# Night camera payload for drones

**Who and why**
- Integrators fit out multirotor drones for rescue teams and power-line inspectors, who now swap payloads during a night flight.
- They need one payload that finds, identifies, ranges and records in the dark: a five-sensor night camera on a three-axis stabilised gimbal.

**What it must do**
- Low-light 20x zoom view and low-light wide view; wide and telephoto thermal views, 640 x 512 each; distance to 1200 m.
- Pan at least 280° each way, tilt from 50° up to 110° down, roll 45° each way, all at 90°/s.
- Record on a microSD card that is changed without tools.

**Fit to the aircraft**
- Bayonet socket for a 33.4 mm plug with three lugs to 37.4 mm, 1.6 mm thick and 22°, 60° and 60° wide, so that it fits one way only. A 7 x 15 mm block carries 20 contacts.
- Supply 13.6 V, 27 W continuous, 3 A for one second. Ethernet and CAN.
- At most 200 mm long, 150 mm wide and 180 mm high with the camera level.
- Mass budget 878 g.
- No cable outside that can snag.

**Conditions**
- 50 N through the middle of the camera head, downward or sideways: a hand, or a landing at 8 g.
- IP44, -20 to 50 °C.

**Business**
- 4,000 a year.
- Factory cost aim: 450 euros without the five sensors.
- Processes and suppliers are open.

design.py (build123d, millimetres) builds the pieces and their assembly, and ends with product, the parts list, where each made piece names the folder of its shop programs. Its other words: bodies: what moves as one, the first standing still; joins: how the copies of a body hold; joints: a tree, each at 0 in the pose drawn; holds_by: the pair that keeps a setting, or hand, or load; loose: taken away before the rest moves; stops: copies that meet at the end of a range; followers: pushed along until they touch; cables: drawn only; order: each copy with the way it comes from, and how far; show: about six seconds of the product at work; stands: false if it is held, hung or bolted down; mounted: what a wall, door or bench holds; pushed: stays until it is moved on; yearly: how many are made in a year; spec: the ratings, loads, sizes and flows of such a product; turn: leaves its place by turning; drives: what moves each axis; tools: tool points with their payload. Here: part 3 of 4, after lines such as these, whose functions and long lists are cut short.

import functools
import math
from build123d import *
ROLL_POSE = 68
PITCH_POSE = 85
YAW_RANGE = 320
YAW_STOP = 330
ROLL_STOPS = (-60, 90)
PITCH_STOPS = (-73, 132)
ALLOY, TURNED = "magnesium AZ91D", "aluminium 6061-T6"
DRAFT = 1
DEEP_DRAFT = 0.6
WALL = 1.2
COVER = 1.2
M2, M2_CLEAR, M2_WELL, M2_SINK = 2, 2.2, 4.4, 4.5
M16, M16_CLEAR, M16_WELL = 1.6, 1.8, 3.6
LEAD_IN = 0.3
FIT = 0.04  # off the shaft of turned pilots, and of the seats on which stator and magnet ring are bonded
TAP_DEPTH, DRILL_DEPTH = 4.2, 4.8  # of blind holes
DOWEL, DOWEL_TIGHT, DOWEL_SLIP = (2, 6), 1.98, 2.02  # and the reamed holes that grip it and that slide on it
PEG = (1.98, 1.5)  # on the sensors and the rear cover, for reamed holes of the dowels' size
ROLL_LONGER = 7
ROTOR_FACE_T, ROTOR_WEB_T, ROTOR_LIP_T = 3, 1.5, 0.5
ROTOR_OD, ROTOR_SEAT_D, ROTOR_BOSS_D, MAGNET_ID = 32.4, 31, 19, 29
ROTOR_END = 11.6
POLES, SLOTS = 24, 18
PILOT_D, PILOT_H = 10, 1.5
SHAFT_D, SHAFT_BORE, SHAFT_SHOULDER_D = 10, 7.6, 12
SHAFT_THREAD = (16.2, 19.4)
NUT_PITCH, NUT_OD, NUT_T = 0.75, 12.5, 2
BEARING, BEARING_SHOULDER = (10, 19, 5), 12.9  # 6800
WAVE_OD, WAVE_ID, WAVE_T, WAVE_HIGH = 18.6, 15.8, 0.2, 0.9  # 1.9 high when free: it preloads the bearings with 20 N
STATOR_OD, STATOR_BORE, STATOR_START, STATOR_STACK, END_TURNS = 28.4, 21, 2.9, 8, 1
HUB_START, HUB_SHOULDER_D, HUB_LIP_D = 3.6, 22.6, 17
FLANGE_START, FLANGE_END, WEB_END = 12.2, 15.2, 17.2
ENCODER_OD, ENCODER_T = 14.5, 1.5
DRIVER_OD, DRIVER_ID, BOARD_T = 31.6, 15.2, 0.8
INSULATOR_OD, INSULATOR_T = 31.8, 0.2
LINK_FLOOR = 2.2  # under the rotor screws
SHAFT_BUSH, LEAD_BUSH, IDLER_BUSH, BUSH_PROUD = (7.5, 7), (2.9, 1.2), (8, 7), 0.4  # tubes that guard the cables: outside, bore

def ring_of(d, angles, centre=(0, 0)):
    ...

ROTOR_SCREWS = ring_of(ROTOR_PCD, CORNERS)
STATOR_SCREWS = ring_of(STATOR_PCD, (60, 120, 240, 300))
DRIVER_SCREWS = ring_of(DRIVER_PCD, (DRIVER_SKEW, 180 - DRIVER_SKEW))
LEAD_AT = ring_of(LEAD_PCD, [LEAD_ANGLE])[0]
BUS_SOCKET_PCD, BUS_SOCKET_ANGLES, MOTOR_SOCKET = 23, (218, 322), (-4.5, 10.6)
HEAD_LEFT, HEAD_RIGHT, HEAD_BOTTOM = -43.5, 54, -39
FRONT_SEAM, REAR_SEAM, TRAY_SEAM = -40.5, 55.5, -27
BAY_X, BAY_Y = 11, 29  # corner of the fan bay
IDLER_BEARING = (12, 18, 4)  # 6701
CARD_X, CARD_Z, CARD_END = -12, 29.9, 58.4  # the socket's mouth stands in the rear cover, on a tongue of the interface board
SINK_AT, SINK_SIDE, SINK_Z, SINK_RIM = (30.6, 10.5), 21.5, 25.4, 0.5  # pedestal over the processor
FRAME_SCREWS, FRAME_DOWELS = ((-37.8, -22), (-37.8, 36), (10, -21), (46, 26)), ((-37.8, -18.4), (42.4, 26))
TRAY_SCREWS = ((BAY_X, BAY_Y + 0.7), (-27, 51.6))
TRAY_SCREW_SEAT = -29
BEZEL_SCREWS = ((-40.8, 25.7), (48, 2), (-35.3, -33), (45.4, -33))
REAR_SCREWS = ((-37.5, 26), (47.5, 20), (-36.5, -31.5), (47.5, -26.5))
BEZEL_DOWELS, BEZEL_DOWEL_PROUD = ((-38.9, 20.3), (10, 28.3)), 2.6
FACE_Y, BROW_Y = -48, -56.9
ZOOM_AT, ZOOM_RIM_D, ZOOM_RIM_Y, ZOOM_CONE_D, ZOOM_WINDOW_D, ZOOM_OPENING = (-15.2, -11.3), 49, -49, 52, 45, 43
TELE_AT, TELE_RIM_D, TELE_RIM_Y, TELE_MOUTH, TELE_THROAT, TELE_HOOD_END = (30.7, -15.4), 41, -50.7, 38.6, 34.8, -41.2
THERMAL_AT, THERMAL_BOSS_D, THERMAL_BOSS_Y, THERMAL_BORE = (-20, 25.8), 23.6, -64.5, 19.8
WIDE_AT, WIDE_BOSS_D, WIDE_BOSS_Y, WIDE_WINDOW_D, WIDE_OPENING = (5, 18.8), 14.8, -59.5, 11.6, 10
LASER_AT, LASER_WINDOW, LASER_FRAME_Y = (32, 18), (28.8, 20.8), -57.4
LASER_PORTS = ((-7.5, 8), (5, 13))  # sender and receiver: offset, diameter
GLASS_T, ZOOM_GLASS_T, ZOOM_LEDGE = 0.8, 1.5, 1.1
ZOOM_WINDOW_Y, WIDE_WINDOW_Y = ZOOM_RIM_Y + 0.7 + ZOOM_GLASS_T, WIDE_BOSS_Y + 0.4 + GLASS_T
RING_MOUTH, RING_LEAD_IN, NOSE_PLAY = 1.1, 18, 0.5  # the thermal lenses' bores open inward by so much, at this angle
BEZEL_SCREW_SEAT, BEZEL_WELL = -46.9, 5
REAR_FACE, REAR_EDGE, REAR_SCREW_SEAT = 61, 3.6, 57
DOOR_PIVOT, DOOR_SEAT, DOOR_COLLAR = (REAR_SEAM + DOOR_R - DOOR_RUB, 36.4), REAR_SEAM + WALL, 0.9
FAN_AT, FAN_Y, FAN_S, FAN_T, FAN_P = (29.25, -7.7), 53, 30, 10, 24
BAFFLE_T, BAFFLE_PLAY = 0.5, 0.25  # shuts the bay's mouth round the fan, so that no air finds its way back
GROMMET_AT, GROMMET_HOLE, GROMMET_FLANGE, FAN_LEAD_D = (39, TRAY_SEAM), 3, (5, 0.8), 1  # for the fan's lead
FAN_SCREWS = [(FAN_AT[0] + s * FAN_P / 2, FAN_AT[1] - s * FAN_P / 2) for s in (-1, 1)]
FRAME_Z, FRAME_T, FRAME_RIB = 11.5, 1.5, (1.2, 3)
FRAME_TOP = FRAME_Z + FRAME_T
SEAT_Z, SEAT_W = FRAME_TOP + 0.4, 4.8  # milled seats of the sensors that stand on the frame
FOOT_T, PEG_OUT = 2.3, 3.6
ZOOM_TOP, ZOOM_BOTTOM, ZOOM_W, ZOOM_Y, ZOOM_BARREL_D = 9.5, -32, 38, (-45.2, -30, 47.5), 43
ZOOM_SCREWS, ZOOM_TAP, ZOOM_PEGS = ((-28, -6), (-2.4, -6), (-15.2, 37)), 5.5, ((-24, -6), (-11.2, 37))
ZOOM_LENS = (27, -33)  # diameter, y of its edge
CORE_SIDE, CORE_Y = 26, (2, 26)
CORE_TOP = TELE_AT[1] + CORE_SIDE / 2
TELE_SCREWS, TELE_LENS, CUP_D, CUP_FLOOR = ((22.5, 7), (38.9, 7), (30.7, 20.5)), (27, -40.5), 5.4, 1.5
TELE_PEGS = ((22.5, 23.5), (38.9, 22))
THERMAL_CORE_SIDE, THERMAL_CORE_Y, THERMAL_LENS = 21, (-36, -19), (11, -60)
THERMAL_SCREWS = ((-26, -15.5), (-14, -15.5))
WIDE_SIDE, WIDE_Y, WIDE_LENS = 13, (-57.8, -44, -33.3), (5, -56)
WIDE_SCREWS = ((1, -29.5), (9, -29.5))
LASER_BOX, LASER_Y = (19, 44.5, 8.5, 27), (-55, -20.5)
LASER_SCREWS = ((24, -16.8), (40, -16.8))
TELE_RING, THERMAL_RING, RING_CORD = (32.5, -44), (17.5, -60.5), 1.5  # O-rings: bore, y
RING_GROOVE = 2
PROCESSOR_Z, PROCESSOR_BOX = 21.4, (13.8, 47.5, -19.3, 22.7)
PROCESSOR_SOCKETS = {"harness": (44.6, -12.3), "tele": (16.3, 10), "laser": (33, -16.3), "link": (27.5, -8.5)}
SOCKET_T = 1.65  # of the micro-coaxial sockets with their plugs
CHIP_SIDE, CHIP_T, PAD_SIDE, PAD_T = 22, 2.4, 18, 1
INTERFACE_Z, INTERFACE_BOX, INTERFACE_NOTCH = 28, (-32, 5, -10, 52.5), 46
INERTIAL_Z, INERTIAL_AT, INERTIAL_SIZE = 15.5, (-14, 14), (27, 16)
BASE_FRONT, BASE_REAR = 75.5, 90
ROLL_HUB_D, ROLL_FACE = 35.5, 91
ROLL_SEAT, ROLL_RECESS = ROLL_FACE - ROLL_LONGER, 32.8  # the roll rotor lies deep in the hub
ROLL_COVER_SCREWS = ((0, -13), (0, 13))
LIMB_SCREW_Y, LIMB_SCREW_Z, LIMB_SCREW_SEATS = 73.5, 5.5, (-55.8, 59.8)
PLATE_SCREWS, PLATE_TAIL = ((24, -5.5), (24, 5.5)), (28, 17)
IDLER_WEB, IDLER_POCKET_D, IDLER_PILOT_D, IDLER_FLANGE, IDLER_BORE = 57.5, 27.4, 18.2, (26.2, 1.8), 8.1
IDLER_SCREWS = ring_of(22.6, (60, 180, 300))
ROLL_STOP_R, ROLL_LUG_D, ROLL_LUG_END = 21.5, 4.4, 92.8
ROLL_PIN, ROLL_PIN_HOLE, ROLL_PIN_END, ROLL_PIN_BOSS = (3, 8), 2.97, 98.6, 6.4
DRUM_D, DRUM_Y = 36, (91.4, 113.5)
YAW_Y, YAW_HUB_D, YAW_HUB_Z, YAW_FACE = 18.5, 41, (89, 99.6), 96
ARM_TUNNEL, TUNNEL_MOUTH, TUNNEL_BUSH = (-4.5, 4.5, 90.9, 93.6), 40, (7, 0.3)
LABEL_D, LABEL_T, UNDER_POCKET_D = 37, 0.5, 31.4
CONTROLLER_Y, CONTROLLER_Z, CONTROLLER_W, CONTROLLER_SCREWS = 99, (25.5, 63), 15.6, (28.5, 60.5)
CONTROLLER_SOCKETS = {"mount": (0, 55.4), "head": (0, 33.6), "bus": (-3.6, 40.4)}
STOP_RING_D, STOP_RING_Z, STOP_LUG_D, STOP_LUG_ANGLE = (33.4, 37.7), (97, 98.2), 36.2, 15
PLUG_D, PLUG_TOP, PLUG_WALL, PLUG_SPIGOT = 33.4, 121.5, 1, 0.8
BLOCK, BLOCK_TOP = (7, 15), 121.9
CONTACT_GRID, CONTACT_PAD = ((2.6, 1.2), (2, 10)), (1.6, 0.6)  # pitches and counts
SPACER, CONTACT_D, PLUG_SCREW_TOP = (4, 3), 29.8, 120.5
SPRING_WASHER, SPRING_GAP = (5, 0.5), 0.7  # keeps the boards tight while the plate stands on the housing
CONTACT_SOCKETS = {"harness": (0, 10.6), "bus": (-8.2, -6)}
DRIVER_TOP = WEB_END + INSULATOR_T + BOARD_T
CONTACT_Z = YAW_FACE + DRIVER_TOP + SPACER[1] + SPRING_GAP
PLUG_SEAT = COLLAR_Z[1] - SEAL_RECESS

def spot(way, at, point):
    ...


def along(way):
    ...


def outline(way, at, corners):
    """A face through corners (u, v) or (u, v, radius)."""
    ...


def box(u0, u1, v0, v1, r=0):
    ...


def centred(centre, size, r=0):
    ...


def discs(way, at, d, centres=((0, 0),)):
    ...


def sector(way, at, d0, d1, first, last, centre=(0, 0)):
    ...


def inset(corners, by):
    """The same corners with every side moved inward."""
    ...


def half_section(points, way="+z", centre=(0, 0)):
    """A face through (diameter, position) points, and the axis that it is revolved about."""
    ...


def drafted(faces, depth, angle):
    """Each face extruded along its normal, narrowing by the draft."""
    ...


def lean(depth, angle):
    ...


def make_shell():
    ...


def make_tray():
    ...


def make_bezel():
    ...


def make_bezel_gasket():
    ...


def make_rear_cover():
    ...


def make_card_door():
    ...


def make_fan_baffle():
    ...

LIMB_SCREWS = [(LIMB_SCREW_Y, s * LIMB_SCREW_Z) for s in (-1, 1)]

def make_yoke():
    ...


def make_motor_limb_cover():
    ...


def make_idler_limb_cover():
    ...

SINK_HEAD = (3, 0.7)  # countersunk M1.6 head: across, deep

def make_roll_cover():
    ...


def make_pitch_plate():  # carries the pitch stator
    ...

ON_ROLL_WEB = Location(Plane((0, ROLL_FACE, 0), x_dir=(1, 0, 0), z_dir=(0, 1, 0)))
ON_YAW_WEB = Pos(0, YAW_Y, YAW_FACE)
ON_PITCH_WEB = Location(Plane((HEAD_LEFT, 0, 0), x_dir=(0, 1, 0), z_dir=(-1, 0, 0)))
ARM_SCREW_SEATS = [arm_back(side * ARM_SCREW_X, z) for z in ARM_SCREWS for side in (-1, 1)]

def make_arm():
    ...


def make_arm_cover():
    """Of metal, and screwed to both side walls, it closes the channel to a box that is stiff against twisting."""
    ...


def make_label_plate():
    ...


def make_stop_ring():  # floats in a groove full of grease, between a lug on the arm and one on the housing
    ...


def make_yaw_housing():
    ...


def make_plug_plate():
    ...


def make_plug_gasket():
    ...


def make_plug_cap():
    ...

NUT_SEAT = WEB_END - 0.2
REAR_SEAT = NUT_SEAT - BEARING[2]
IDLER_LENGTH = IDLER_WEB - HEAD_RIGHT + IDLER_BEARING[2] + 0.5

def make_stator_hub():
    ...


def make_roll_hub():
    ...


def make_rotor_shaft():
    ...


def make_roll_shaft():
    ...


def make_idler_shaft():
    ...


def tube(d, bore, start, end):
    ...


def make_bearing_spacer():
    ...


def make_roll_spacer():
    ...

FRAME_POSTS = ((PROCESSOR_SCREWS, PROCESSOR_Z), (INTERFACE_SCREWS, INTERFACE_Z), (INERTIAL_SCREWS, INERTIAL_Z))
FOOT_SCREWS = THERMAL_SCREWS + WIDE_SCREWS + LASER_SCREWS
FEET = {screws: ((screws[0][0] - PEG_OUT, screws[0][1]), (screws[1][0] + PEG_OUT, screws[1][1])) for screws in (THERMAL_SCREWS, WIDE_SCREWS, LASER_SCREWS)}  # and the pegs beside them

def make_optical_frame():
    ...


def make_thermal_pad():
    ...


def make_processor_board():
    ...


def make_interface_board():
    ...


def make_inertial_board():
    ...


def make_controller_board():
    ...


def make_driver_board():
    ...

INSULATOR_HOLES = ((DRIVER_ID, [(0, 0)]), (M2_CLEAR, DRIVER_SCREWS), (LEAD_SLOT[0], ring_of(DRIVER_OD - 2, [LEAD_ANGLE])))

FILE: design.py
def make_board_insulator():  # between a driver board and the web that it lies on
    with BuildPart() as film:
        extrude(discs("+z", 0, INSULATOR_OD), amount=INSULATOR_T)
        for d, centres in INSULATOR_HOLES:
            extrude(discs("+z", 0, d, centres), amount=INSULATOR_T, mode=Mode.SUBTRACT)
    return film.part


def make_contact_board():
    with BuildPart() as board:
        with BuildSketch():
            Circle(CONTACT_D / 2)
            with Locations(*DRIVER_SCREWS):
                Circle(M2_CLEAR / 2, mode=Mode.SUBTRACT)
        extrude(amount=BOARD_T)
    return board.part


# Bought
def lens(centre, size, crown):
    """A front element with a flat back 1 behind its edge."""
    d, y = size
    with BuildPart() as element:
        with BuildSketch(Plane.XY.offset(centre[1])):
            with BuildLine():
                x = centre[0]
                Polyline((x, y - crown), (x, y + 1), (x + d / 2, y + 1), (x + d / 2, y))
                TangentArc((x, y - crown), (x + d / 2, y), tangent=(1, 0))
            make_face()
        revolve(axis=Axis(spot("+y", 0, centre), (0, 1, 0)))
    return element.part


def baffles(mouth, front, size, count):
    """Steps against glare from a barrel's mouth down to its lens, as (diameter, y) from the axis outward."""
    d, y = size
    steps = [(d + (mouth - d) * (k + e) / count, y + (front - y) * (k + 1) / count) for k in range(count) for e in (0, 1)]
    return [(0, y + 1), (d, y + 1), *steps]


def ring_groove(d, ring):
    bore, y = ring
    front, rear = y - RING_GROOVE / 2, y + RING_GROOVE / 2
    return [(d, front), (bore, front), (bore, rear), (d, rear)]


def pegs(way, at, centres):
    d, tall = PEG
    end = at + along(way).Z * tall
    with BuildPart() as pins:
        for centre in centres:
            revolve(*half_section([(0, at), (d, at), (d, end - along(way).Z * LEAD_IN), (d - 2 * LEAD_IN, end), (0, end)], way, centre))
    return pins.part


def foot(screws, y0):
    """The lug by which a camera is pegged and screwed to the frame."""
    (x0, y), (x1, _) = FEET[screws]
    with BuildPart() as lug:
        extrude(outline("+z", SEAT_Z, [(x0 - 1.8, y0), (x1 + 1.8, y0), (x1 + 1.8, y + 2.8, 2), (x0 - 1.8, y + 2.8, 2)]), amount=FOOT_T)
        extrude(discs("+z", SEAT_Z, M2_CLEAR, screws), amount=FOOT_T, mode=Mode.SUBTRACT)
        add(pegs("-z", SEAT_Z, FEET[screws]))
    return lug.part


def make_zoom_block():
    front, neck, end = ZOOM_Y
    left, right = ZOOM_AT[0] - ZOOM_W / 2, ZOOM_AT[0] + ZOOM_W / 2
    with BuildPart() as block:
        revolve(*half_section([*baffles(ZOOM_BARREL_D - 2, front, ZOOM_LENS, 6), (ZOOM_BARREL_D, front), (ZOOM_BARREL_D, neck - 4), (ZOOM_W - 4, neck), (ZOOM_W - 4, neck + 20), (0, neck + 20)], "+y", ZOOM_AT))
        extrude(outline("+y", neck + 19, box(left, right, ZOOM_BOTTOM, ZOOM_TOP, 3)), amount=end - neck - 19)
        # Stepper motors of the zoom and focus groups
        extrude(discs("-y", neck + 19, 8, [(left + 4.5, ZOOM_BOTTOM + 4.5), (right - 4.5, ZOOM_BOTTOM + 4.5)]), amount=9)
        extrude(discs("-z", ZOOM_TOP, M2, ZOOM_SCREWS), amount=ZOOM_TAP + 0.6, mode=Mode.SUBTRACT)
        add(pegs("+z", ZOOM_TOP, ZOOM_PEGS))
    return block.part


def make_zoom_lens():
    return lens(ZOOM_AT, ZOOM_LENS, 3)


def make_tele_camera():
    nose, front = TELE_THROAT - NOSE_PLAY, TELE_RING[1] - 1.7
    with BuildPart() as camera:
        outside = [(nose - 0.6, front), (nose, front + 0.3), *ring_groove(nose, TELE_RING), (nose, TELE_HOOD_END + 0.4), (36.5, TELE_HOOD_END + 0.4), (36.5, -33), (22, -16), (22, -4), (25, -4), (25, CORE_Y[0]), (0, CORE_Y[0])]
        revolve(*half_section(baffles(nose - 2.4, front, TELE_LENS, 3) + outside, "+y", TELE_AT))
        extrude(outline("+y", CORE_Y[0], centred(TELE_AT, (CORE_SIDE, CORE_SIDE), 1.5)), amount=CORE_Y[1] - CORE_Y[0])
        extrude(discs("-z", CORE_TOP, M2, TELE_SCREWS), amount=DRILL_DEPTH, mode=Mode.SUBTRACT)
        add(pegs("+z", CORE_TOP, TELE_PEGS))
    return camera.part


def make_tele_lens():
    return lens(TELE_AT, TELE_LENS, 2.5)


def make_thermal_camera():
    nose, front = THERMAL_BORE - NOSE_PLAY, THERMAL_BOSS_Y + 0.6
    with BuildPart() as camera:
        outside = [(nose - 0.6, front), (nose, front + 0.3), *ring_groove(nose, THERMAL_RING), (nose, BROW_Y), (15, BROW_Y + 3), (15, THERMAL_CORE_Y[0]), (0, THERMAL_CORE_Y[0])]
        revolve(*half_section(baffles(nose - 3, front, THERMAL_LENS, 3) + outside, "+y", THERMAL_AT))
        extrude(outline("+y", THERMAL_CORE_Y[0], centred(THERMAL_AT, (THERMAL_CORE_SIDE,) * 2, 1.5)), amount=THERMAL_CORE_Y[1] - THERMAL_CORE_Y[0])
        add(foot(THERMAL_SCREWS, THERMAL_CORE_Y[1] - 1.5))
        # Notches of the lens's retaining ring
        extrude([outline("+y", front, centred(p, (1.2, 1.2))) for p in ring_of(nose - 2.6, range(0, 360, 90), THERMAL_AT)], amount=0.6, mode=Mode.SUBTRACT)
    return camera.part


def make_thermal_lens():
    return lens(THERMAL_AT, THERMAL_LENS, 1.2)


def make_wide_camera():
    front, neck, end = WIDE_Y
    with BuildPart() as camera:
        revolve(*half_section([*baffles(WIDE_OPENING - 1.6, front, WIDE_LENS, 2), (WIDE_OPENING - NOSE_PLAY, front), (WIDE_OPENING - NOSE_PLAY, neck), (0, neck)], "+y", WIDE_AT))
        extrude(outline("+y", neck, centred(WIDE_AT, (WIDE_SIDE, WIDE_SIDE), 1)), amount=end - neck)
        add(foot(WIDE_SCREWS, end - 1))
    return camera.part


def make_wide_lens():
    return lens(WIDE_AT, WIDE_LENS, 0.8)


def make_rangefinder():
    front, end = LASER_Y
    with BuildPart() as finder:
        extrude(outline("-y", end, box(*LASER_BOX, 2)), amount=17)
        for offset, d in LASER_PORTS:
            centre = [(LASER_AT[0] + offset, LASER_AT[1])]
            extrude(discs("+y", front, d + 1.4, centre), amount=end - front - 10)
            extrude(discs("+y", front, d - 0.6, centre), amount=2, mode=Mode.SUBTRACT)
        add(foot(LASER_SCREWS, end - 1))
    return finder.part


def pane(d, thick):
    with BuildPart() as glass:
        Cylinder(d / 2, thick, align=(Align.CENTER, Align.CENTER, Align.MIN))
    return glass.part


def make_zoom_window():
    return pane(ZOOM_WINDOW_D, ZOOM_GLASS_T)


def make_wide_window():
    return pane(WIDE_WINDOW_D, GLASS_T)


def make_laser_window():
    with BuildPart() as glass:
        extrude(outline("+z", 0, centred((0, 0), LASER_WINDOW, 2)), amount=GLASS_T)
    return glass.part


def o_ring(bore):
    with BuildPart() as ring:
        Torus((bore + RING_CORD) / 2, RING_CORD / 2)
    return ring.part


def make_tele_ring():
    return o_ring(TELE_RING[0])


def make_thermal_ring():
    return o_ring(THERMAL_RING[0])


# Bought: motors, bearings and encoders
def make_stator():
    yoke_d, tip = STATOR_BORE + 1.8, STATOR_OD / 2
    with BuildPart() as stator:
        with BuildSketch(Plane.XY.offset(STATOR_START)):
            Circle(yoke_d / 2)
            Circle(STATOR_BORE / 2, mode=Mode.SUBTRACT)
            with PolarLocations(0, SLOTS):
                Polygon((yoke_d / 2 - 0.3, -0.8), (tip - 0.7, -0.8), (tip - 0.6, -2), (tip - 0.15, -2), (tip, 0), (tip - 0.15, 2), (tip - 0.6, 2), (tip - 0.7, 0.8), (yoke_d / 2 - 0.3, 0.8), align=None)
        extrude(amount=STATOR_STACK)
        with Locations((0, 0, STATOR_START + STATOR_STACK / 2)), PolarLocations(yoke_d / 2 + 1.1, SLOTS):
            Box(1.9, 3.8, STATOR_STACK + 2 * END_TURNS)
    return stator.part


def make_magnet_ring():
    pitch = 360 / POLES
    with BuildPart() as ring:
        revolve(*half_section([(ROTOR_SEAT_D, ROTOR_LIP_T), (ROTOR_OD, ROTOR_LIP_T), (ROTOR_OD, ROTOR_END), (ROTOR_SEAT_D, ROTOR_END)]))
        extrude([sector("+z", STATOR_START - 0.25, MAGNET_ID, ROTOR_SEAT_D + 0.2, k * pitch, (k + 0.85) * pitch) for k in range(POLES)], amount=STATOR_STACK + 0.5)
    return ring.part


def inner_ring(size, shoulder):
    bore, _, width = size
    with BuildPart() as ring:
        revolve(*half_section([(bore, 0), (shoulder, 0), (shoulder, width), (bore, width)]))
    return ring.part


def outer_ring(size, shoulder):
    """With its balls and shields, which lie a little under its faces."""
    _, od, width = size
    face = od - 1.8
    with BuildPart() as ring:
        revolve(*half_section([(shoulder + 0.2, 0.15), (face, 0.15), (face, 0), (od - 0.4, 0), (od, 0.2), (od, width - 0.2), (od - 0.4, width), (face, width), (face, width - 0.15), (shoulder + 0.2, width - 0.15)]))
    return ring.part


def make_motor_bearing_inner():
    return inner_ring(BEARING, BEARING_SHOULDER)


def make_motor_bearing_outer():
    return outer_ring(BEARING, BEARING_SHOULDER)


def make_idler_bearing_inner():
    return inner_ring(IDLER_BEARING, 13.8)


def make_idler_bearing_outer():
    return outer_ring(IDLER_BEARING, 13.8)


def make_wave_washer():
    turns, wave = [math.radians(10 * i) for i in range(36)], (WAVE_HIGH - WAVE_T) / 2
    rims = [Edge.make_spline([(d / 2 * math.cos(a), d / 2 * math.sin(a), wave + wave * math.cos(3 * a)) for a in turns], periodic=True) for d in (WAVE_ID, WAVE_OD)]
    with BuildPart() as washer:
        extrude(Face.make_surface_from_curves(*rims), amount=WAVE_T, dir=(0, 0, 1))
    return washer.part


def make_shaft_nut():
    with BuildPart() as nut:
        revolve(*half_section([(SHAFT_D + 0.3, 0), (NUT_OD, 0), (NUT_OD, NUT_T - 0.3), (NUT_OD - 0.6, NUT_T), (SHAFT_D + 0.3, NUT_T), (SHAFT_D, NUT_T - 0.15), (SHAFT_D, 0.15)]))
        with Locations((0, 0, NUT_T - 0.4)), PolarLocations((SHAFT_D + NUT_OD) / 4, 2):
            Box(NUT_OD - SHAFT_D, 1.2, 0.8, mode=Mode.SUBTRACT)
    return nut.part


def make_encoder_magnet():
    with BuildPart() as magnet:
        revolve(*half_section([(NUT_OD + FIT, 0), (ENCODER_OD, 0), (ENCODER_OD, ENCODER_T), (NUT_OD + FIT, ENCODER_T)]))
    return magnet.part


# Bought: fan and electric parts
FAN_BORE, FAN_HUB, FAN_STRUT = 27.6, 16, 1.8


def make_fan_frame():
    with BuildPart() as frame:
        extrude(outline("+z", 0, centred((0, 0), (FAN_S, FAN_S), 2.5)), amount=FAN_T)
        extrude(discs("+z", 0, FAN_BORE) + discs("+z", 0, 3.2, [(x, y) for x in (-FAN_P / 2, FAN_P / 2) for y in (-FAN_P / 2, FAN_P / 2)]), amount=FAN_T, mode=Mode.SUBTRACT)
        extrude(discs("+z", 0, FAN_HUB), amount=FAN_STRUT)
        with Locations((0, 0, FAN_STRUT / 2)), PolarLocations((FAN_BORE + FAN_HUB) / 4, 3, -90):
            Box((FAN_BORE - FAN_HUB) / 2 + 1.5, 3.4, FAN_STRUT)
    return frame.part


def make_fan_rotor():
    low, high, tip = FAN_STRUT + 0.4, FAN_T - 0.5, FAN_BORE / 2 - 0.5
    with BuildPart() as rotor:
        with Locations((0, 0, (low + high) / 2)):
            with PolarLocations(FAN_HUB / 2 + 2, 7):
                Box(8, 8.5, 0.7, rotation=(42, 0, 0))
            Cylinder(tip, high - low, mode=Mode.INTERSECT)
            Cylinder(FAN_HUB / 2, high - low)
    return rotor.part


def make_processor():
    with BuildPart() as chip:
        Box(CHIP_SIDE, CHIP_SIDE, CHIP_T, align=(Align.CENTER, Align.CENTER, Align.MIN))
    return chip.part


def make_contact_block():
    tall = BLOCK_TOP - CONTACT_Z - BOARD_T
    with BuildPart() as block:
        extrude(outline("+z", 0, centred((0, 0), BLOCK, 1)), amount=tall)
        extrude(outline("-z", tall, inset(centred((0, 0), BLOCK, 1), 1)), amount=1.2, mode=Mode.SUBTRACT)
        with Locations((0, 0, tall - 1.2)), GridLocations(*CONTACT_GRID[0], *CONTACT_GRID[1]):
            Box(*CONTACT_PAD, 0.4)
    return block.part


# Bought: spacers, washers and what guards the cables
def make_board_spacer():
    return tube(SPACER[0], M2_CLEAR, 0, SPACER[1])


def make_spring_washer():  # DIN 137, drawn flat
    return tube(SPRING_WASHER[0], M2_CLEAR, 0, SPRING_WASHER[1])


def make_shaft_bush():
    return tube(*SHAFT_BUSH, -PILOT_H - BUSH_PROUD, SHAFT_THREAD[1])


def make_roll_bush():
    return tube(*SHAFT_BUSH, -ROLL_LONGER - PILOT_H - BUSH_PROUD, SHAFT_THREAD[1])


def make_idler_bush():
    return tube(*IDLER_BUSH, -IDLER_FLANGE[1] - BUSH_PROUD, IDLER_LENGTH + BUSH_PROUD)


def make_lead_bush():
    return tube(*LEAD_BUSH, FLANGE_START - BUSH_PROUD / 2, WEB_END)


def make_tunnel_bush():
    length, wall = TUNNEL_BUSH
    with BuildPart() as bush:
        add(drafted(outline("-y", TUNNEL_MOUTH, box(*ARM_TUNNEL, 1)), length, DRAFT))
        add(drafted(outline("-y", TUNNEL_MOUTH, inset(box(*ARM_TUNNEL, 1), wall)), length, DRAFT), mode=Mode.SUBTRACT)
    return bush.part


def make_fan_grommet():
    (d, thick), waist = GROMMET_FLANGE, GROMMET_HOLE + 0.4
    with BuildPart() as grommet:
        revolve(*half_section([(FAN_LEAD_D, -thick), (d, -thick), (d, 0), (waist, 0), (waist, WALL), (d, WALL), (d, WALL + thick), (FAN_LEAD_D, WALL + thick)]))
    return grommet.part


# Bought: screws and pins
def shank(d, length):
    return [(0, -length), (0.76 * d, -length), (d, 0.12 * d - length)]


def make_socket_screw(length):  # ISO 4762 M2
    with BuildPart() as screw:
        revolve(*half_section([*shank(M2, length), (M2, 0), (3.8, 0), (3.8, 1.8), (3.5, 2), (0, 2)]))
        with BuildSketch(Plane.XY.offset(2)):
            RegularPolygon(0.75, 6, major_radius=False)
        extrude(amount=-1.1, mode=Mode.SUBTRACT)
    return screw.part


def make_countersunk_screw(d, length, head):  # ISO 10642 M2, ISO 7046 M1.6
    with BuildPart() as screw:
        revolve(*half_section([*shank(d, length), (d, (d - head) / 2), (head, 0), (0, 0)]))
        with BuildSketch():
            if d == M2:
                RegularPolygon(0.65, 6, major_radius=False)
            else:
                Rectangle(1.5, 0.4)
                Rectangle(0.4, 1.5)
        extrude(amount=-0.3 * d, mode=Mode.SUBTRACT)
    return screw.part


def make_pan_screw(d, length, tapping=False):  # ISO 7045, or pointed for plastics
    head, tall = (4.2, 1.83) if tapping else (2 * d, 0.8 * d + 0.02 * (d < M2))
    tip = [(0, -length), (0.2 * d, -length), (d, 0.8 * d - length)] if tapping else shank(d, length)
    with BuildPart() as screw:
        revolve(*half_section([*tip, (d, 0), (head, 0), (head, 0.45 * tall), (0.87 * head, 0.8 * tall), (0.6 * head, tall), (0, tall)]))
        with BuildSketch(Plane.XY.offset(tall)):
            Rectangle(d, d / 4)
            Rectangle(d / 4, d)
        extrude(amount=-0.6 * tall, mode=Mode.SUBTRACT)
    return screw.part


def make_pin(d, length):  # ISO 2338
    with BuildPart() as pin:
        revolve(*half_section([(0, 0), (0.8 * d, 0), (d, 0.1 * d), (d, length - 0.1 * d), (0.8 * d, length), (0, length)]))
    return pin.part


# Where the links stand
YOKE = Pos(0, 0, DRUM_Y[1]) * Rot(-90, 0, 0)
HEAD = YOKE * Rot(PITCH_POSE, 0, 0)
ARM = YOKE * Rot(0, -ROLL_POSE, 0)
MOUNT = ARM * Pos(0, YAW_Y)

STATORS = [ARM * ON_YAW_WEB, ARM * ON_ROLL_WEB, YOKE * ON_PITCH_WEB]  # yaw, roll, pitch
ROTORS = [ARM * ON_YAW_WEB, YOKE * ON_ROLL_WEB, HEAD * ON_PITCH_WEB]
LONGER = (0, ROLL_LONGER, 0)
NOSES, FACES = ([place * Pos(0, 0, -longer) for place, longer in zip(side, LONGER)] for side in (STATORS, ROTORS))  # at the rotors' faces
ON_CONTROLLER = Location(Plane((0, CONTROLLER_Y, 0), x_dir=(-1, 0, 0), z_dir=(0, 1, 0)))
ON_FAN = Location(Plane(spot("+y", FAN_Y - FAN_T, FAN_AT), x_dir=(0, 0, 1), z_dir=(0, 1, 0)))  # it blows forward, past its struts
ON_IDLER = Location(Plane((IDLER_WEB, 0, 0), x_dir=(0, -1, 0), z_dir=(-1, 0, 0)))
CHIP_Z = PROCESSOR_Z + BOARD_T


def seats(link, way, at, centres=((0, 0),)):
    """Places on a link whose z looks along way."""
    return [link * Plane(spot(way, at, c), x_dir=spot(way, 0, (1, 0)), z_dir=along(way)).location for c in centres]


def on_each(places, way, at, centres=((0, 0),)):
    return [seat for place in places for seat in seats(place, way, at, centres)]


PITCH_SCREW_SEATS = [seats(HEAD, "+x", HEAD_LEFT + LINK_FLOOR + lean(z, DEEP_DRAFT), [(y, z)])[0] for y, z in ROTOR_SCREWS]

if __name__ == "__main__":
    socket_5, socket_10 = make_socket_screw(5), make_socket_screw(10)
    pan_4, pan_5, pan_6, pan_8 = (make_pan_screw(M2, length) for length in (4, 5, 6, 8))
    small_3, small_4, tapping = make_pan_screw(M16, 3), make_pan_screw(M16, 4), make_pan_screw(2.2, 16, tapping=True)
    sunk_5, sunk_12, small_sunk = make_countersunk_screw(M2, 5, 4.48), make_countersunk_screw(M2, 12, 4.48), make_countersunk_screw(M16, 4, SINK_HEAD[0])
    hub, shaft, sleeve, stator, magnets = make_stator_hub(), make_rotor_shaft(), make_bearing_spacer(), make_stator(), make_magnet_ring()
    inner, outer, washer, nut, encoder = make_motor_bearing_inner(), make_motor_bearing_outer(), make_wave_washer(), make_shaft_nut(), make_encoder_magnet()
    film, driver, spacer, spring = make_board_insulator(), make_driver_board(), make_board_spacer(), make_spring_washer()
    lead_bush, dowel = make_lead_bush(), make_pin(*DOWEL)
    assembly = Compound(children=[
        MOUNT * make_yaw_housing(),  # Yaw housing-1
        MOUNT * make_plug_plate(),  # Plug plate-1
        MOUNT * Pos(0, 0, PLUG_SEAT) * make_plug_gasket(),  # Plug gasket-1
        MOUNT * make_plug_cap(),  # Plug cap-1
        MOUNT * Pos(0, 0, CONTACT_Z) * make_contact_board(),  # Contact board-1
        MOUNT * Pos(0, 0, CONTACT_Z + BOARD_T) * make_contact_block(),  # Contact block-1
        *[place * spacer for place in seats(STATORS[0], "+z", DRIVER_TOP, DRIVER_SCREWS)],  # Board spacer
        *[place * spring for place in seats(STATORS[0], "+z", DRIVER_TOP + SPACER[1], DRIVER_SCREWS)],  # Spring washer
        *[place * sunk_12 for place in seats(MOUNT, "+z", PLUG_SCREW_TOP, DRIVER_SCREWS)],  # Plug screw
        MOUNT * make_stop_ring(),  # Stop ring-1
        *[place * hub for place in STATORS[::2]],  # Stator hub
        STATORS[1] * make_roll_hub(),  # Roll hub-1
        *[place * stator for place in NOSES],  # Stator
        *[place * outer for place in on_each(NOSES, "+z", HUB_START)],  # Front bearing outer ring
        *[place * outer for place in on_each(STATORS, "+z", REAR_SEAT)],  # Rear bearing outer ring
        *[place * washer for place in on_each(NOSES, "+z", HUB_START + BEARING[2])],  # Wave washer
        *[place * sunk_5 for place in on_each(STATORS, "+z", WEB_END, STATOR_SCREWS)],  # Stator screw
        *[place * lead_bush for place in on_each(STATORS, "+z", 0, [LEAD_AT])],  # Lead bush
        *[place * film for place in on_each(STATORS, "+z", WEB_END)],  # Board insulator
        *[place * driver for place in on_each(STATORS, "+z", WEB_END + INSULATOR_T)],  # Driver board
        *[place * pan_6 for place in on_each(STATORS[1:], "+z", DRIVER_TOP, DRIVER_SCREWS)],  # Driver screw
        *[place * shaft for place in ROTORS[::2]],  # Rotor shaft
        ROTORS[1] * make_roll_shaft(),  # Roll shaft-1
        *[place * magnets for place in FACES],  # Magnet ring
        ROTORS[0] * make_shaft_bush(),  # Shaft bush-1
        ROTORS[1] * make_roll_bush(),  # Roll bush-1
        *[place * inner for place in on_each(FACES, "+z", HUB_START)],  # Front bearing inner ring
        *[place * inner for place in on_each(ROTORS, "+z", REAR_SEAT)],  # Rear bearing inner ring
        *[place * sleeve for place in on_each(FACES[::2], "+z", HUB_START + BEARING[2])],  # Bearing spacer
        FACES[1] * Pos(0, 0, HUB_START + BEARING[2]) * make_roll_spacer(),  # Roll spacer-1
        *[place * nut for place in on_each(ROTORS, "+z", NUT_SEAT)],  # Shaft nut
        *[place * encoder for place in on_each(ROTORS, "+z", WEB_END)],  # Encoder magnet
        *[place * socket_5 for place in on_each(FACES[:2], "-z", -LINK_FLOOR, ROTOR_SCREWS) + PITCH_SCREW_SEATS],  # Rotor screw
        ARM * make_arm(),  # Arm-1
        ARM * make_tunnel_bush(),  # Tunnel bush-1
        ARM * make_arm_cover(),  # Arm cover-1
        *[ARM * seat.location * small_sunk for seat in ARM_SCREW_SEATS],  # Arm cover screw
        MOUNT * Pos(0, 0, YAW_HUB_Z[0]) * make_label_plate(),  # Label plate-1
        ARM * ON_CONTROLLER * make_controller_board(),  # Controller board-1
        *[place * small_3 for place in seats(ARM, "+y", CONTROLLER_Y + BOARD_T, [(0, z) for z in CONTROLLER_SCREWS])],  # Controller screw
        seats(ARM, "+y", ROLL_PIN_END - ROLL_PIN[1], [(0, ROLL_STOP_R)])[0] * make_pin(*ROLL_PIN),  # Stop pin-1
        YOKE * make_yoke(),  # Yoke-1
        YOKE * make_motor_limb_cover(),  # Motor limb cover-1
        YOKE * make_idler_limb_cover(),  # Idler limb cover-1
        *[place * small_4 for place in seats(YOKE, "-x", LIMB_SCREW_SEATS[0], LIMB_SCREWS) + seats(YOKE, "+x", LIMB_SCREW_SEATS[1], LIMB_SCREWS)],  # Limb cover screw
        YOKE * make_roll_cover(),  # Roll cover-1
        *[place * small_sunk for place in seats(YOKE, "-y", BASE_FRONT, ROLL_COVER_SCREWS)],  # Roll cover screw
        STATORS[2] * Pos(0, 0, FLANGE_END) * make_pitch_plate(),  # Pitch plate-1
        *[place * pan_5 for place in seats(STATORS[2], "+z", WEB_END, PLATE_SCREWS)],  # Plate screw
        YOKE * ON_IDLER * make_idler_shaft(),  # Idler shaft-1
        YOKE * ON_IDLER * make_idler_bush(),  # Idler bush-1
        *[place * small_4 for place in seats(YOKE, "+x", IDLER_WEB + IDLER_FLANGE[1], IDLER_SCREWS)],  # Idler screw
        seats(YOKE, "-x", HEAD_RIGHT)[0] * make_idler_bearing_inner(),  # Idler bearing inner ring-1
        seats(HEAD, "-x", HEAD_RIGHT)[0] * make_idler_bearing_outer(),  # Idler bearing outer ring-1
        HEAD * make_shell(),  # Shell-1
        *[place * dowel for place in seats(HEAD, "+y", FRONT_SEAM - BEZEL_DOWEL_PROUD, BEZEL_DOWELS) + seats(HEAD, "+z", FRAME_Z, FRAME_DOWELS)],  # Dowel
        HEAD * make_tray(),  # Tray-1
        *[place * socket_5 for place in seats(HEAD, "-z", TRAY_SCREW_SEAT, TRAY_SCREWS)],  # Tray screw
        HEAD * make_bezel(),  # Bezel-1
        HEAD * make_bezel_gasket(),  # Bezel gasket-1
        *[place * socket_10 for place in seats(HEAD, "-y", BEZEL_SCREW_SEAT, BEZEL_SCREWS)],  # Bezel screw
        seats(HEAD, "-y", ZOOM_WINDOW_Y, [ZOOM_AT])[0] * make_zoom_window(),  # Zoom window-1
        seats(HEAD, "-y", WIDE_WINDOW_Y, [WIDE_AT])[0] * make_wide_window(),  # Wide window-1
        seats(HEAD, "-y", LASER_FRAME_Y + GLASS_T, [LASER_AT])[0] * make_laser_window(),  # Laser window-1
        HEAD * make_rear_cover(),  # Rear cover-1
        *[place * pan_5 for place in seats(HEAD, "+y", REAR_SCREW_SEAT, REAR_SCREWS)],  # Rear cover screw
        HEAD * make_card_door(),  # Card door-1
        seats(HEAD, "-y", FAN_Y + BAFFLE_T)[0] * make_fan_baffle(),  # Fan baffle-1
        HEAD * ON_FAN * make_fan_frame(),  # Fan frame-1
        HEAD * ON_FAN * make_fan_rotor(),  # Fan rotor-1
        *[place * tapping for place in seats(HEAD, "-y", FAN_Y - FAN_T, FAN_SCREWS)],  # Fan screw
        seats(HEAD, "+x", BAY_X, [GROMMET_AT])[0] * make_fan_grommet(),  # Fan grommet-1
        HEAD * make_optical_frame(),  # Optical frame-1
        *[place * socket_5 for place in seats(HEAD, "-z", FRAME_Z, FRAME_SCREWS)],  # Frame screw
        HEAD * make_zoom_block(),  # Zoom block-1
        HEAD * make_zoom_lens(),  # Zoom lens-1
        *[place * pan_8 for place in seats(HEAD, "+z", FRAME_TOP, ZOOM_SCREWS)],  # Zoom screw
        HEAD * make_tele_camera(),  # Tele thermal camera-1
        HEAD * make_tele_lens(),  # Tele thermal lens-1
        seats(HEAD, "+y", TELE_RING[1], [TELE_AT])[0] * make_tele_ring(),  # Tele O-ring-1
        *[place * socket_5 for place in seats(HEAD, "+z", CORE_TOP + CUP_FLOOR, TELE_SCREWS)],  # Tele screw
        HEAD * make_thermal_camera(),  # Wide thermal camera-1
        HEAD * make_thermal_lens(),  # Wide thermal lens-1
        seats(HEAD, "+y", THERMAL_RING[1], [THERMAL_AT])[0] * make_thermal_ring(),  # Wide thermal O-ring-1
        HEAD * make_wide_camera(),  # Wide camera-1
        HEAD * make_wide_lens(),  # Wide lens-1
        HEAD * make_rangefinder(),  # Rangefinder-1
        *[place * pan_5 for place in seats(HEAD, "+z", SEAT_Z + FOOT_T, FOOT_SCREWS)],  # Foot screw
        HEAD * Pos(0, 0, INERTIAL_Z) * make_inertial_board(),  # Inertial board-1
        HEAD * Pos(0, 0, INTERFACE_Z) * make_interface_board(),  # Interface board-1
        HEAD * Pos(0, 0, PROCESSOR_Z) * make_processor_board(),  # Processor board-1
        *[place * pan_4 for centres, top in FRAME_POSTS for place in seats(HEAD, "+z", top + BOARD_T, centres)],  # Board screw
        HEAD * Pos(*SINK_AT, CHIP_Z) * make_processor(),  # Processor-1
        HEAD * Pos(*SINK_AT, CHIP_Z + CHIP_T) * make_thermal_pad(),  # Thermal pad-1
    ])


def point(link, *at):
    return [round(v, 3) for v in (link * Pos(*at)).position]


def heading(link, *way):
    return [round(v, 5) for v in (link * Pos(*way)).position - link.position]


def copies(name, first, last=None):
    return [f"{name}-{k}" for k in range(first, (last or first) + 1)]


def made(name, material, finish, **more):
    return {name: {"folder": name.lower().replace(" ", "_"), "material": material, "finish": finish, **more}}


def bought(names, what, **more):
    return {name: {"bought": what, **more} for name in ([names] if isinstance(names, str) else names)}


def tapped(way, at, centres, depth=TAP_DEPTH):
    return [{"male": False, "d": M2, "pitch": 0.4, "from": list(spot(way, at, c)), "to": list(spot(way, at, c) + along(way) * depth)} for c in centres]


def put(names, link=None, way=(0, 0, 1), travel=0):
    step = {"put": [names] if isinstance(names, str) else names}
    return {**step, "from": heading(link, *way), "travel": travel} if link else step


def put_along(name, link, *moves):
    return {"put": [name], "path": [heading(link, *move) for move in moves]}


HUBS, SHAFTS = ("Stator hub-1", "Roll hub-1", "Stator hub-2"), ("Rotor shaft-1", "Roll shaft-1", "Rotor shaft-2")  # yaw, roll, pitch
SPACERS, BUSHES = ("Bearing spacer-1", "Roll spacer-1", "Bearing spacer-2"), ("Shaft bush-1", "Roll bush-1")  # no cable runs through the pitch motor


def stator_side(k):
    return [HUBS[k - 1]] + [f"{name}-{k}" for name in ("Stator", "Front bearing outer ring", "Rear bearing outer ring", "Wave washer", "Lead bush", "Board insulator", "Driver board")] + copies("Stator screw", 4 * k - 3, 4 * k)


def rotor_side(k):
    return [SHAFTS[k - 1], SPACERS[k - 1], *BUSHES[k - 1:k]] + [f"{name}-{k}" for name in ("Magnet ring", "Front bearing inner ring", "Rear bearing inner ring", "Shaft nut", "Encoder magnet")] + copies("Rotor screw", 4 * k - 3, 4 * k)


def cartridge(k):
    """The steps that build motor k."""
    at, down, long = STATORS[k - 1], (0, 0, -1), 25 + LONGER[k - 1]
    bearing = lambda which: [f"{which} bearing outer ring-{k}", f"{which} bearing inner ring-{k}"]
    return [
        {"group": f"rotor {k}", "steps": [put(SHAFTS[k - 1]), put(f"Magnet ring-{k}", at, travel=long), *[put(bush, at, down, long) for bush in BUSHES[k - 1:k]]]},
        {"group": f"motor {k}", "steps": [
            put(HUBS[k - 1]), put(f"Stator-{k}", at, down, 15), put(bearing("Rear"), at, travel=10), put([f"Wave washer-{k}", SPACERS[k - 1]], at, down, long), put(bearing("Front"), at, down, 10),
            put(f"@rotor {k}", at, down, long), put(f"Shaft nut-{k}", at, travel=8), put(f"Encoder magnet-{k}", at, travel=8)]}]


def driver_steps(k):
    return [put(f"{name}-{k}", STATORS[k - 1], travel=12) for name in ("Lead bush", "Board insulator", "Driver board")]


LINKS = {"mount": ARM, "arm": ARM, "yoke": YOKE, "head": HEAD}


def cable(d, finish, *corners):
    """A cable through corners (link, x, y, z), each rounded to 3.1 diameters, but to 2 at least."""
    spots = [Vector(*c[1:]) for c in corners]
    ways = [(b - a).normalized() for a, b in zip(spots, spots[1:])]
    through = [(corners[0][0], spots[0], ways[0])]
    for corner, here, before, after in zip(corners[1:], spots[1:], ways, ways[1:]):
        cut = max(3.1 * d, 2) * math.tan(math.radians(before.get_angle(after)) / 2)
        through += [(corner[0], here - before * cut, before), (corner[0], here + after * cut, after)] if cut > 0.05 else [(corner[0], here, after)]
    through.append((corners[-1][0], spots[-1], ways[-1]))
    return {"d": d, "finish": finish, "through": [[link, point(LINKS[link], *at), heading(LINKS[link], *way)] for link, at, way in through]}


def flat_cable(*corners):
    return cable(RIBBON_T, "#c8862a plastic", *[("head", *c) for c in corners])


def bus_socket(link, web, k):
    """The top of the plug in a driver board's first or second bus socket."""
    return (link, *(web * Pos(*ring_of(BUS_SOCKET_PCD - 2, BUS_SOCKET_ANGLES)[k], DRIVER_TOP + 2)).position)


def controller_socket(name):
    x, z = CONTROLLER_SOCKETS[name]
    return ("arm", -x, CONTROLLER_Y + BOARD_T + SOCKET_T + 0.3, z)


def motor_leads(link, web, longer):
    """Three wires from the winding, through their bush, to the motor's socket."""
    start, top = STATOR_START + STATOR_STACK + END_TURNS - longer, DRIVER_TOP + SOCKET_T
    pins = [(MOTOR_SOCKET[0] + u, MOTOR_SOCKET[1] + v) for u, v in ((0, 0), (-0.5, 1.1), (0.5, -1.1))]
    return [cable(LEAD_D, "copper", *[(link, *(web * Pos(*at)).position) for at in ((*wire, start), (*wire, top), (*pin, top))]) for wire, pin in zip(ring_of(0.6, (25, 145, 265), LEAD_AT), pins)]


HARNESS_D, BUS_D, LEAD_D, RIBBON_T = 1.6, 1.3, 0.5, 0.3
TUNNEL_Z, BASE_Y, DRUM_REAR, LOOP_Z = sum(ARM_TUNNEL[2:]) / 2, ROLL_SEAT - LINK_FLOOR - 2, DRUM_Y[1] - COVER - 0.9, YAW_HUB_Z[0] + LABEL_T + 1
UPPER, LOWER = (z + BOARD_T + SOCKET_T + RIBBON_T for z in (INTERFACE_Z, PROCESSOR_Z))  # of the ribbons over the two boards
PAINT, COVER_GREY = "#6a6b6d paint", "#6a6b6d plastic"
MOTOR = "frameless outrunner torque motor 32.4 x 8, 18 slots, 24 poles, 13.6 V, 0.06 N m, 1.5 A peak"
ZOOM = "20x low-light zoom block camera, 4 MP, 6.8 to 120 mm, 5 V 2.5 W"
TELE = "thermal camera core 640 x 512 with 44.5 mm germanium lens, 5 V 1 W"
THERMAL = "thermal camera core 640 x 512 with 12 mm germanium lens, 5 V 1 W"
WIDE = "low-light wide camera module, 2 MP, 4.5 mm, 5 V 0.6 W"
FAN = "axial fan 30 x 30 x 10, 5 V, 7 m3/h, IP55"
MOTORS = (1, 2, 3)  # yaw, roll, pitch
DOOR_OPEN = 195  # it stands straight up against the shell at 180 and, being soft, gives a little further
DOOR_HINGE = {"at": point(HEAD, CARD_X, *DOOR_PIVOT), "axis": heading(HEAD, 1, 0, 0)}
BUSH = "thin-wall nylon tube 7.5 x 7, cut to length"

product = {
    "name": "Night camera gimbal",
    "yearly": 4000,
    "pieces": {
        **made("Shell", ALLOY, PAINT), **made("Tray", ALLOY, PAINT), **made("Bezel", ALLOY, PAINT), **made("Yoke", ALLOY, PAINT), **made("Arm", ALLOY, PAINT),
        **made("Arm cover", ALLOY, PAINT), **made("Optical frame", ALLOY, PAINT),
        **made("Yaw housing", TURNED, PAINT),
        **{name: piece for kind in ("Stator hub", "Roll hub", "Bearing spacer", "Roll spacer", "Idler shaft") for name, piece in made(kind, TURNED, "aluminium").items()},
        **{name: piece for kind in ("Rotor shaft", "Roll shaft") for name, piece in made(kind, TURNED, "aluminium", threads=[{"male": True, "d": SHAFT_D, "pitch": NUT_PITCH, "from": [0, 0, SHAFT_THREAD[0]], "to": [0, 0, SHAFT_THREAD[1]]}]).items()},
        **made("Pitch plate", "aluminium 5052-H32", "aluminium"),
        **made("Plug plate", "stainless steel 316", "stainless steel"),
        **made("Motor limb cover", "PC-ABS", COVER_GREY), **made("Idler limb cover", "PC-ABS", COVER_GREY),
        **made("Roll cover", "PC-ABS", COVER_GREY), **made("Rear cover", "PC-ABS", COVER_GREY),
        **made("Card door", "TPU", COVER_GREY), **made("Plug cap", "TPU", "#3c3e42 plastic"),
        **made("Stop ring", "stainless steel 420", "stainless steel"),
        **made("Label plate", "PC", "black plastic"), **made("Fan baffle", "PC", "black plastic"), **made("Board insulator", "PET", "black plastic"),
        **made("Bezel gasket", "silicone", "black rubber"), **made("Plug gasket", "foam", "black rubber"), **made("Thermal pad", "silicone", "#9aa7c4 rubber"),  # the pad is a filled grade, 5 W/m K
        **{name: piece for board in ("Contact", "Driver", "Controller", "Processor", "Interface", "Inertial") for name, piece in made(f"{board} board", "FR4", "green").items()},
        **bought("Stator", MOTOR, material="electrical steel and copper", finish="copper", grams=15),
        **bought("Magnet ring", MOTOR, material="steel and neodymium", finish="black paint", grams=11),
        **bought([f"{which} bearing {ring} ring" for which in ("Front", "Rear") for ring in ("outer", "inner")], "BEARING 6800"),
        **bought("Idler bearing outer ring", "ball bearing 6701 2RS, 12 x 18 x 4", material="bearing steel", finish="bright steel", grams=2),
        **bought("Idler bearing inner ring", "ball bearing 6701 2RS, 12 x 18 x 4", material="bearing steel", finish="bright steel", grams=1.1),
        **bought("Wave washer", "wave spring washer for a 19 bearing, 18.6 x 15.8 x 0.2, 20 N", material="spring steel", finish="bright steel", grams=0.12, flexible=True),
        **bought("Shaft nut", "slotted round panel nut M10x0.75, 12.5 wide, 2 thick, brass", material="brass", finish="nickel", grams=0.7, threads=[{"male": False, "d": SHAFT_D, "pitch": NUT_PITCH, "from": [0, 0, 0], "to": [0, 0, NUT_T]}]),
        **bought("Encoder magnet", "ring magnet 14.5 x 12.5 x 1.5, magnetised across, neodymium", material="neodymium", finish="nickel", grams=0.47),
        **bought("Zoom block", ZOOM, material="filled polycarbonate and glass", finish="black plastic", grams=130, threads=tapped("-z", ZOOM_TOP, ZOOM_SCREWS, ZOOM_TAP)),
        **bought("Zoom lens", ZOOM, material="glass", finish="#6a5f9e plastic", grams=4),
        **bought("Tele thermal camera", TELE, material="aluminium and germanium", finish="black paint", grams=78, threads=tapped("-z", CORE_TOP, TELE_SCREWS)),
        **bought("Tele thermal lens", TELE, material="germanium", finish="gold", grams=7),
        **bought("Wide thermal camera", THERMAL, material="aluminium and germanium", finish="black paint", grams=26),
        **bought("Wide thermal lens", THERMAL, material="germanium", finish="gold", grams=1),
        **bought("Wide camera", WIDE, material="aluminium and glass", finish="black paint", grams=7),
        **bought("Wide lens", WIDE, material="glass", finish="#7fa58a plastic", grams=0.1),
        **bought("Rangefinder", "laser rangefinder module 905 nm, 1200 m, class 1M, 3.3 V 1 W", material="filled polycarbonate and glass", finish="black plastic", grams=20),
        **bought("Zoom window", "coated window 45 x 1.5, chemically strengthened glass", material="glass", finish="clear", grams=6),
        **bought("Wide window", "coated glass window 11.6 x 0.8", material="glass", finish="clear", grams=0.2),
        **bought("Laser window", "905 nm band-pass filter glass 28.8 x 20.8 x 0.8", material="glass", finish="#dfe3e6 paint", grams=1.2),
        **bought("Tele O-ring", "ORING 32.5x1.5"), **bought("Wide thermal O-ring", "ORING 17.5x1.5"),
        **bought("Fan frame", FAN, material="pbt, glass-filled", finish="black plastic", grams=5.2),
        **bought("Fan rotor", FAN, material="pbt, glass-filled, on a steel ring magnet", finish="dark grey plastic", grams=3.6),
        **bought("Processor", "video system-on-module with its memory, flash, clock, regulators and Ethernet PHY, LGA 96, 22 x 22, 5 V 4.5 W", material="laminate, epoxy and silicon", finish="black plastic", grams=2.6),
        **bought("Contact block", "SkyPort contact block, 20 gilded pads, 0.7 A each", material="LCP and gilded copper", finish="black plastic", grams=0.5),
        **bought("Board spacer", "round spacer M2 x 3, bore 2.2, outside 4, nylon", material="nylon", finish="white plastic", grams=0.03),
        **bought("Spring washer", "DIN137 M2"),
        **bought("Shaft bush", BUSH, material="nylon", finish="white plastic", grams=0.14), **bought("Roll bush", BUSH, material="nylon", finish="white plastic", grams=0.18),
        **bought("Idler bush", "nylon tube 8 x 7, cut to length", material="nylon", finish="white plastic", grams=0.14),
        **bought("Lead bush", "silicone sleeving 2.9 x 1.2, slit and cut to length", material="silicone", finish="black rubber", grams=0.03),
        **bought("Tunnel bush", "soft PVC sleeving, bore 6, wall 0.3, cut to length and pressed flat", material="PVC", finish="black plastic", grams=0.06),
        **bought("Fan grommet", "sealing grommet for a split 3 mm hole and a 1 mm lead, 1.2 mm wall", material="silicone", finish="black rubber", grams=0.05),
        **bought(["Rotor screw", "Tray screw", "Frame screw", "Tele screw"], "ISO4762 M2x5"),
        **bought("Bezel screw", "ISO4762 M2x10"),
        **bought("Stator screw", "ISO10642 M2x5"), **bought("Plug screw", "ISO10642 M2x12"),
        **bought("Board screw", "ISO7045 M2x4"), **bought(["Plate screw", "Rear cover screw", "Foot screw"], "ISO7045 M2x5"), **bought("Driver screw", "ISO7045 M2x6"), **bought("Zoom screw", "ISO7045 M2x8"),
        **bought("Controller screw", "ISO7045 M1.6x3"), **bought(["Limb cover screw", "Idler screw"], "ISO7045 M1.6x4"),
        **bought(["Roll cover screw", "Arm cover screw"], "countersunk screw ISO 7046 M1.6x4", material="steel", finish="blackened steel", grams=0.07, threads=[{"male": True, "d": M16, "pitch": 0.35, "from": [0, 0, -SINK_HEAD[1]], "to": [0, 0, -4]}]),
        **bought("Fan screw", "TAPPING 2.2x16"),
        **bought("Stop pin", "ISO2338 3x8"), **bought("Dowel", "ISO2338 2x6"),
    },
    "bodies": {
        "mount": ["Yaw housing-1", "Plug plate-1", "Plug gasket-1", "Contact board-1", "Contact block-1", *copies("Board spacer", 1, 2), *copies("Spring washer", 1, 2), *copies("Plug screw", 1, 2), *stator_side(1)],
        "cap": ["Plug cap-1"],
        "stop ring": ["Stop ring-1"],
        "arm": ["Arm-1", "Arm cover-1", *copies("Arm cover screw", 1, 6), "Label plate-1", "Controller board-1", *copies("Controller screw", 1, 2), "Stop pin-1", "Tunnel bush-1", *rotor_side(1), *stator_side(2), *copies("Driver screw", 1, 2)],
        "yoke": ["Yoke-1", "Motor limb cover-1", "Idler limb cover-1", *copies("Limb cover screw", 1, 4), "Roll cover-1", *copies("Roll cover screw", 1, 2), "Pitch plate-1", *copies("Plate screw", 1, 2),
                 "Idler shaft-1", "Idler bush-1", *copies("Idler screw", 1, 3), "Idler bearing inner ring-1", *rotor_side(2), *stator_side(3), *copies("Driver screw", 3, 4)],
        "head": ["Shell-1", *copies("Dowel", 1, 4), "Tray-1", *copies("Tray screw", 1, 2), "Bezel-1", "Bezel gasket-1", *copies("Bezel screw", 1, 4), "Zoom window-1", "Wide window-1", "Laser window-1", "Rear cover-1", *copies("Rear cover screw", 1, 4),
                 "Fan baffle-1", "Fan frame-1", *copies("Fan screw", 1, 2), "Fan grommet-1", "Optical frame-1", *copies("Frame screw", 1, 4), "Zoom block-1", "Zoom lens-1", *copies("Zoom screw", 1, 3),
                 "Tele thermal camera-1", "Tele thermal lens-1", "Tele O-ring-1", *copies("Tele screw", 1, 3), "Wide thermal camera-1", "Wide thermal lens-1", "Wide thermal O-ring-1", "Wide camera-1", "Wide lens-1", "Rangefinder-1",
                 *copies("Foot screw", 1, 6), "Inertial board-1", "Interface board-1", "Processor board-1", *copies("Board screw", 1, 10), "Processor-1", "Thermal pad-1", "Idler bearing outer ring-1", *rotor_side(3)],
        "fan": ["Fan rotor-1"],
        "door": ["Card door-1"],
    },
    "joins": [
        *[[f"{name}-{k}", HUBS[k - 1], "glue"] for k in MOTORS for name in ("Stator", "Rear bearing outer ring", "Lead bush")],
        *[join for k in MOTORS for join in ([f"Magnet ring-{k}", SHAFTS[k - 1], "glue"], [f"Encoder magnet-{k}", f"Shaft nut-{k}", "glue"])],
        *[[bush, shaft, "glue"] for bush, shaft in zip(BUSHES, SHAFTS)], ["Idler bush-1", "Idler shaft-1", "glue"], ["Tunnel bush-1", "Arm-1", "glue"],
        ["Idler bearing outer ring-1", "Shell-1", "glue"], ["Stop pin-1", "Arm-1", "press"], *[[dowel, "Shell-1", "press"] for dowel in copies("Dowel", 1, 4)],
        # The arm's cover is bonded with epoxy as well as screwed, so that its seams carry shear without slipping; warmed to 100 C, it comes off for service
        ["Arm cover-1", "Arm-1", "glue"],
        ["Tray-1", "Shell-1", "glue"], ["Rear cover-1", "Shell-1", "glue"], *[[f"{name} cover-1", "Yoke-1", "glue"] for name in ("Motor limb", "Idler limb", "Roll")],
        *[[f"{name} window-1", "Bezel-1", "glue"] for name in ("Zoom", "Wide", "Laser")],
        ["Label plate-1", "Arm-1", "glue"], ["Plug gasket-1", "Yaw housing-1", "glue"], ["Zoom lens-1", "Zoom block-1", "glue"],
        *[[f"{name} lens-1", f"{name} camera-1", "glue"] for name in ("Tele thermal", "Wide thermal", "Wide")],
        ["Contact block-1", "Contact board-1", "solder"], ["Processor-1", "Processor board-1", "solder"],
    ],
    "joints": [
        {"name": "yaw", "type": "hinge", "on": "mount", "moves": "arm", "at": point(MOUNT, 0, 0, YAW_FACE), "axis": heading(ARM, 0, 0, 1), "range": [-YAW_RANGE, YAW_RANGE]},
        {"name": "roll", "type": "hinge", "on": "arm", "moves": "yoke", "at": point(YOKE, 0, ROLL_FACE, 0), "axis": heading(YOKE, 0, 1, 0), "range": [end - ROLL_POSE for end in ROLL_STOPS]},
        {"name": "pitch", "type": "hinge", "on": "yoke", "moves": "head", "at": point(YOKE, 0, 0, 0), "axis": heading(YOKE, 1, 0, 0), "range": [end - PITCH_POSE for end in PITCH_STOPS]},
        {"name": "stop ring", "type": "hinge", "on": "arm", "moves": "stop ring", "at": point(MOUNT, 0, 0, STOP_RING_Z[0]), "axis": heading(ARM, 0, 0, 1), "range": [-YAW_STOP / 2, YAW_STOP / 2]},
        {"name": "fan", "type": "hinge", "on": "head", "moves": "fan", "at": point(HEAD * ON_FAN, 0, 0, FAN_T / 2), "axis": heading(HEAD, 0, 1, 0)},
        {"name": "card door", "type": "hinge", "on": "head", "moves": "door", **DOOR_HINGE, "range": [0, DOOR_OPEN], "holds_by": ["Card door-1", "Shell-1"]},
        {"name": "cap", "type": "slide", "on": "mount", "moves": "cap", "at": point(MOUNT, 0, 0, PLUG_TOP), "axis": heading(ARM, 0, 0, 1), "range": [0, 20], "loose": True},
    ],
    "stops": [
        *[{"joint": "roll", "at": end - ROLL_POSE, "between": ["Yoke-1", "Stop pin-1"]} for end in ROLL_STOPS],
        *[{"joint": "pitch", "at": end - PITCH_POSE, "between": ["Shell-1", "Yoke-1"]} for end in PITCH_STOPS],
        {"joint": "card door", "at": 0, "between": ["Card door-1", "Rear cover-1"]}, {"joint": "card door", "at": DOOR_OPEN, "between": ["Card door-1", "Shell-1"]},
    ],
    "followers": [{"joint": "stop ring", "between": ["Stop ring-1", "Yaw housing-1"], "pushed": True}],
    # A motor gives 0.034 N m for the root of a watt: 3.1 W at its rated torque and 20 W at its peak
    "drives": [{"joint": joint, "by": [f"Stator-{k}", f"Magnet ring-{k}"], "rated": 0.06, "peak": 0.15, "speed": 90, "brake": False} for k, joint in zip(MOTORS, ("yaw", "roll", "pitch"))],
    "tools": [{"on": "Bezel-1", "at": point(HEAD, ZOOM_AT[0], ZOOM_RIM_Y, ZOOM_AT[1]), "payload_kg": 0}],
    # 13.6 V, 2 A running and 2.7 A for a second: from the aircraft through contact block, 4 A fuse, surge diode and soft start; by the short bus to the yaw driver, and by the mount harness to the controller
    #   From there by the head harness to the processor board, and by the bus to the roll and pitch drivers
    # 5 V, 1.1 A: step-down converter on the processor board, for the processor and the telephoto camera (its ribbon)
    # 5 V, 1 A: step-down converter on the interface board, for the other three cameras (ribbons) and the fan (its lead, switched by a transistor)
    # 3.3 V, 0.6 A: step-down converter on the processor board, for card, rangefinder, inertial board (ribbons) and the head's CAN transceiver
    # 3.3 V, 20 mA: regulator on each driver board, for its chip and the two Hall sensors that read the encoder magnet; 3.3 V, 0.1 A on the controller
    # Motors: each from the bridge on its driver board by three leads and a plug. One takes 0.25 A of the supply at rated torque and 1.5 A at peak
    #   Each driver measures its three phase currents and reports them on the bus; by these the controller keeps the sum to 1.5 A, so only one axis at a time has its peak
    # The gyroscope's rates go to the controller on a wire of their own; the aircraft's CAN reaches controller and processor, and the video goes up two Ethernet pairs
    # The bus's fourth wire puts all bridges to sleep; there are no brakes and no stop button
    # Harnesses are loose bundles of micro-coaxial wires with a keyed plug 4 wide at each end; these and the bus's plugs, 6 wide, pass the bushes' bore of 7 end first
    # The mount harness runs alone down the yaw shaft, and a loop of 55 under the hub shares its twist. A loop in the head lets the optics stand 40 out of the shell, where their plug is in the open
    "cables": [
        cable(HARNESS_D, "black rubber",
              ("mount", 0, YAW_Y + CONTACT_SOCKETS["harness"][1] - 2, CONTACT_Z - 0.9), ("mount", 0, YAW_Y - 1.5, CONTACT_Z - 0.9), ("arm", 0, YAW_Y + 1, LOOP_Z), *[("arm", x, YAW_Y + y, LOOP_Z) for x, y in ((0, -13), (13, -7), (12, 8))],
              ("arm", 0, YAW_Y + 12, TUNNEL_Z), ("arm", 0, 42, TUNNEL_Z), ("arm", 0, 56, 90), ("arm", 0, 104, 64), controller_socket("mount")),
        cable(HARNESS_D, "black rubber",
              controller_socket("head"), ("arm", 0, 104, 28), ("arm", 0.9, DRUM_REAR, 21), ("arm", 0.9, DRUM_REAR, -1.5), ("yoke", 0.9, BASE_Y, -1), ("yoke", 46, BASE_Y, 0), ("yoke", 64, 64, 0), ("yoke", 64.5, 0, 0),
              ("head", 44, 0, 0), ("head", 49.5, -20, -9), ("head", 50.4, -32, -9), ("head", 50.4, -32, 4), ("head", 50.6, -13.5, 4), ("head", 50.6, -13.5, LOWER), ("head", *PROCESSOR_SOCKETS["harness"], LOWER)),
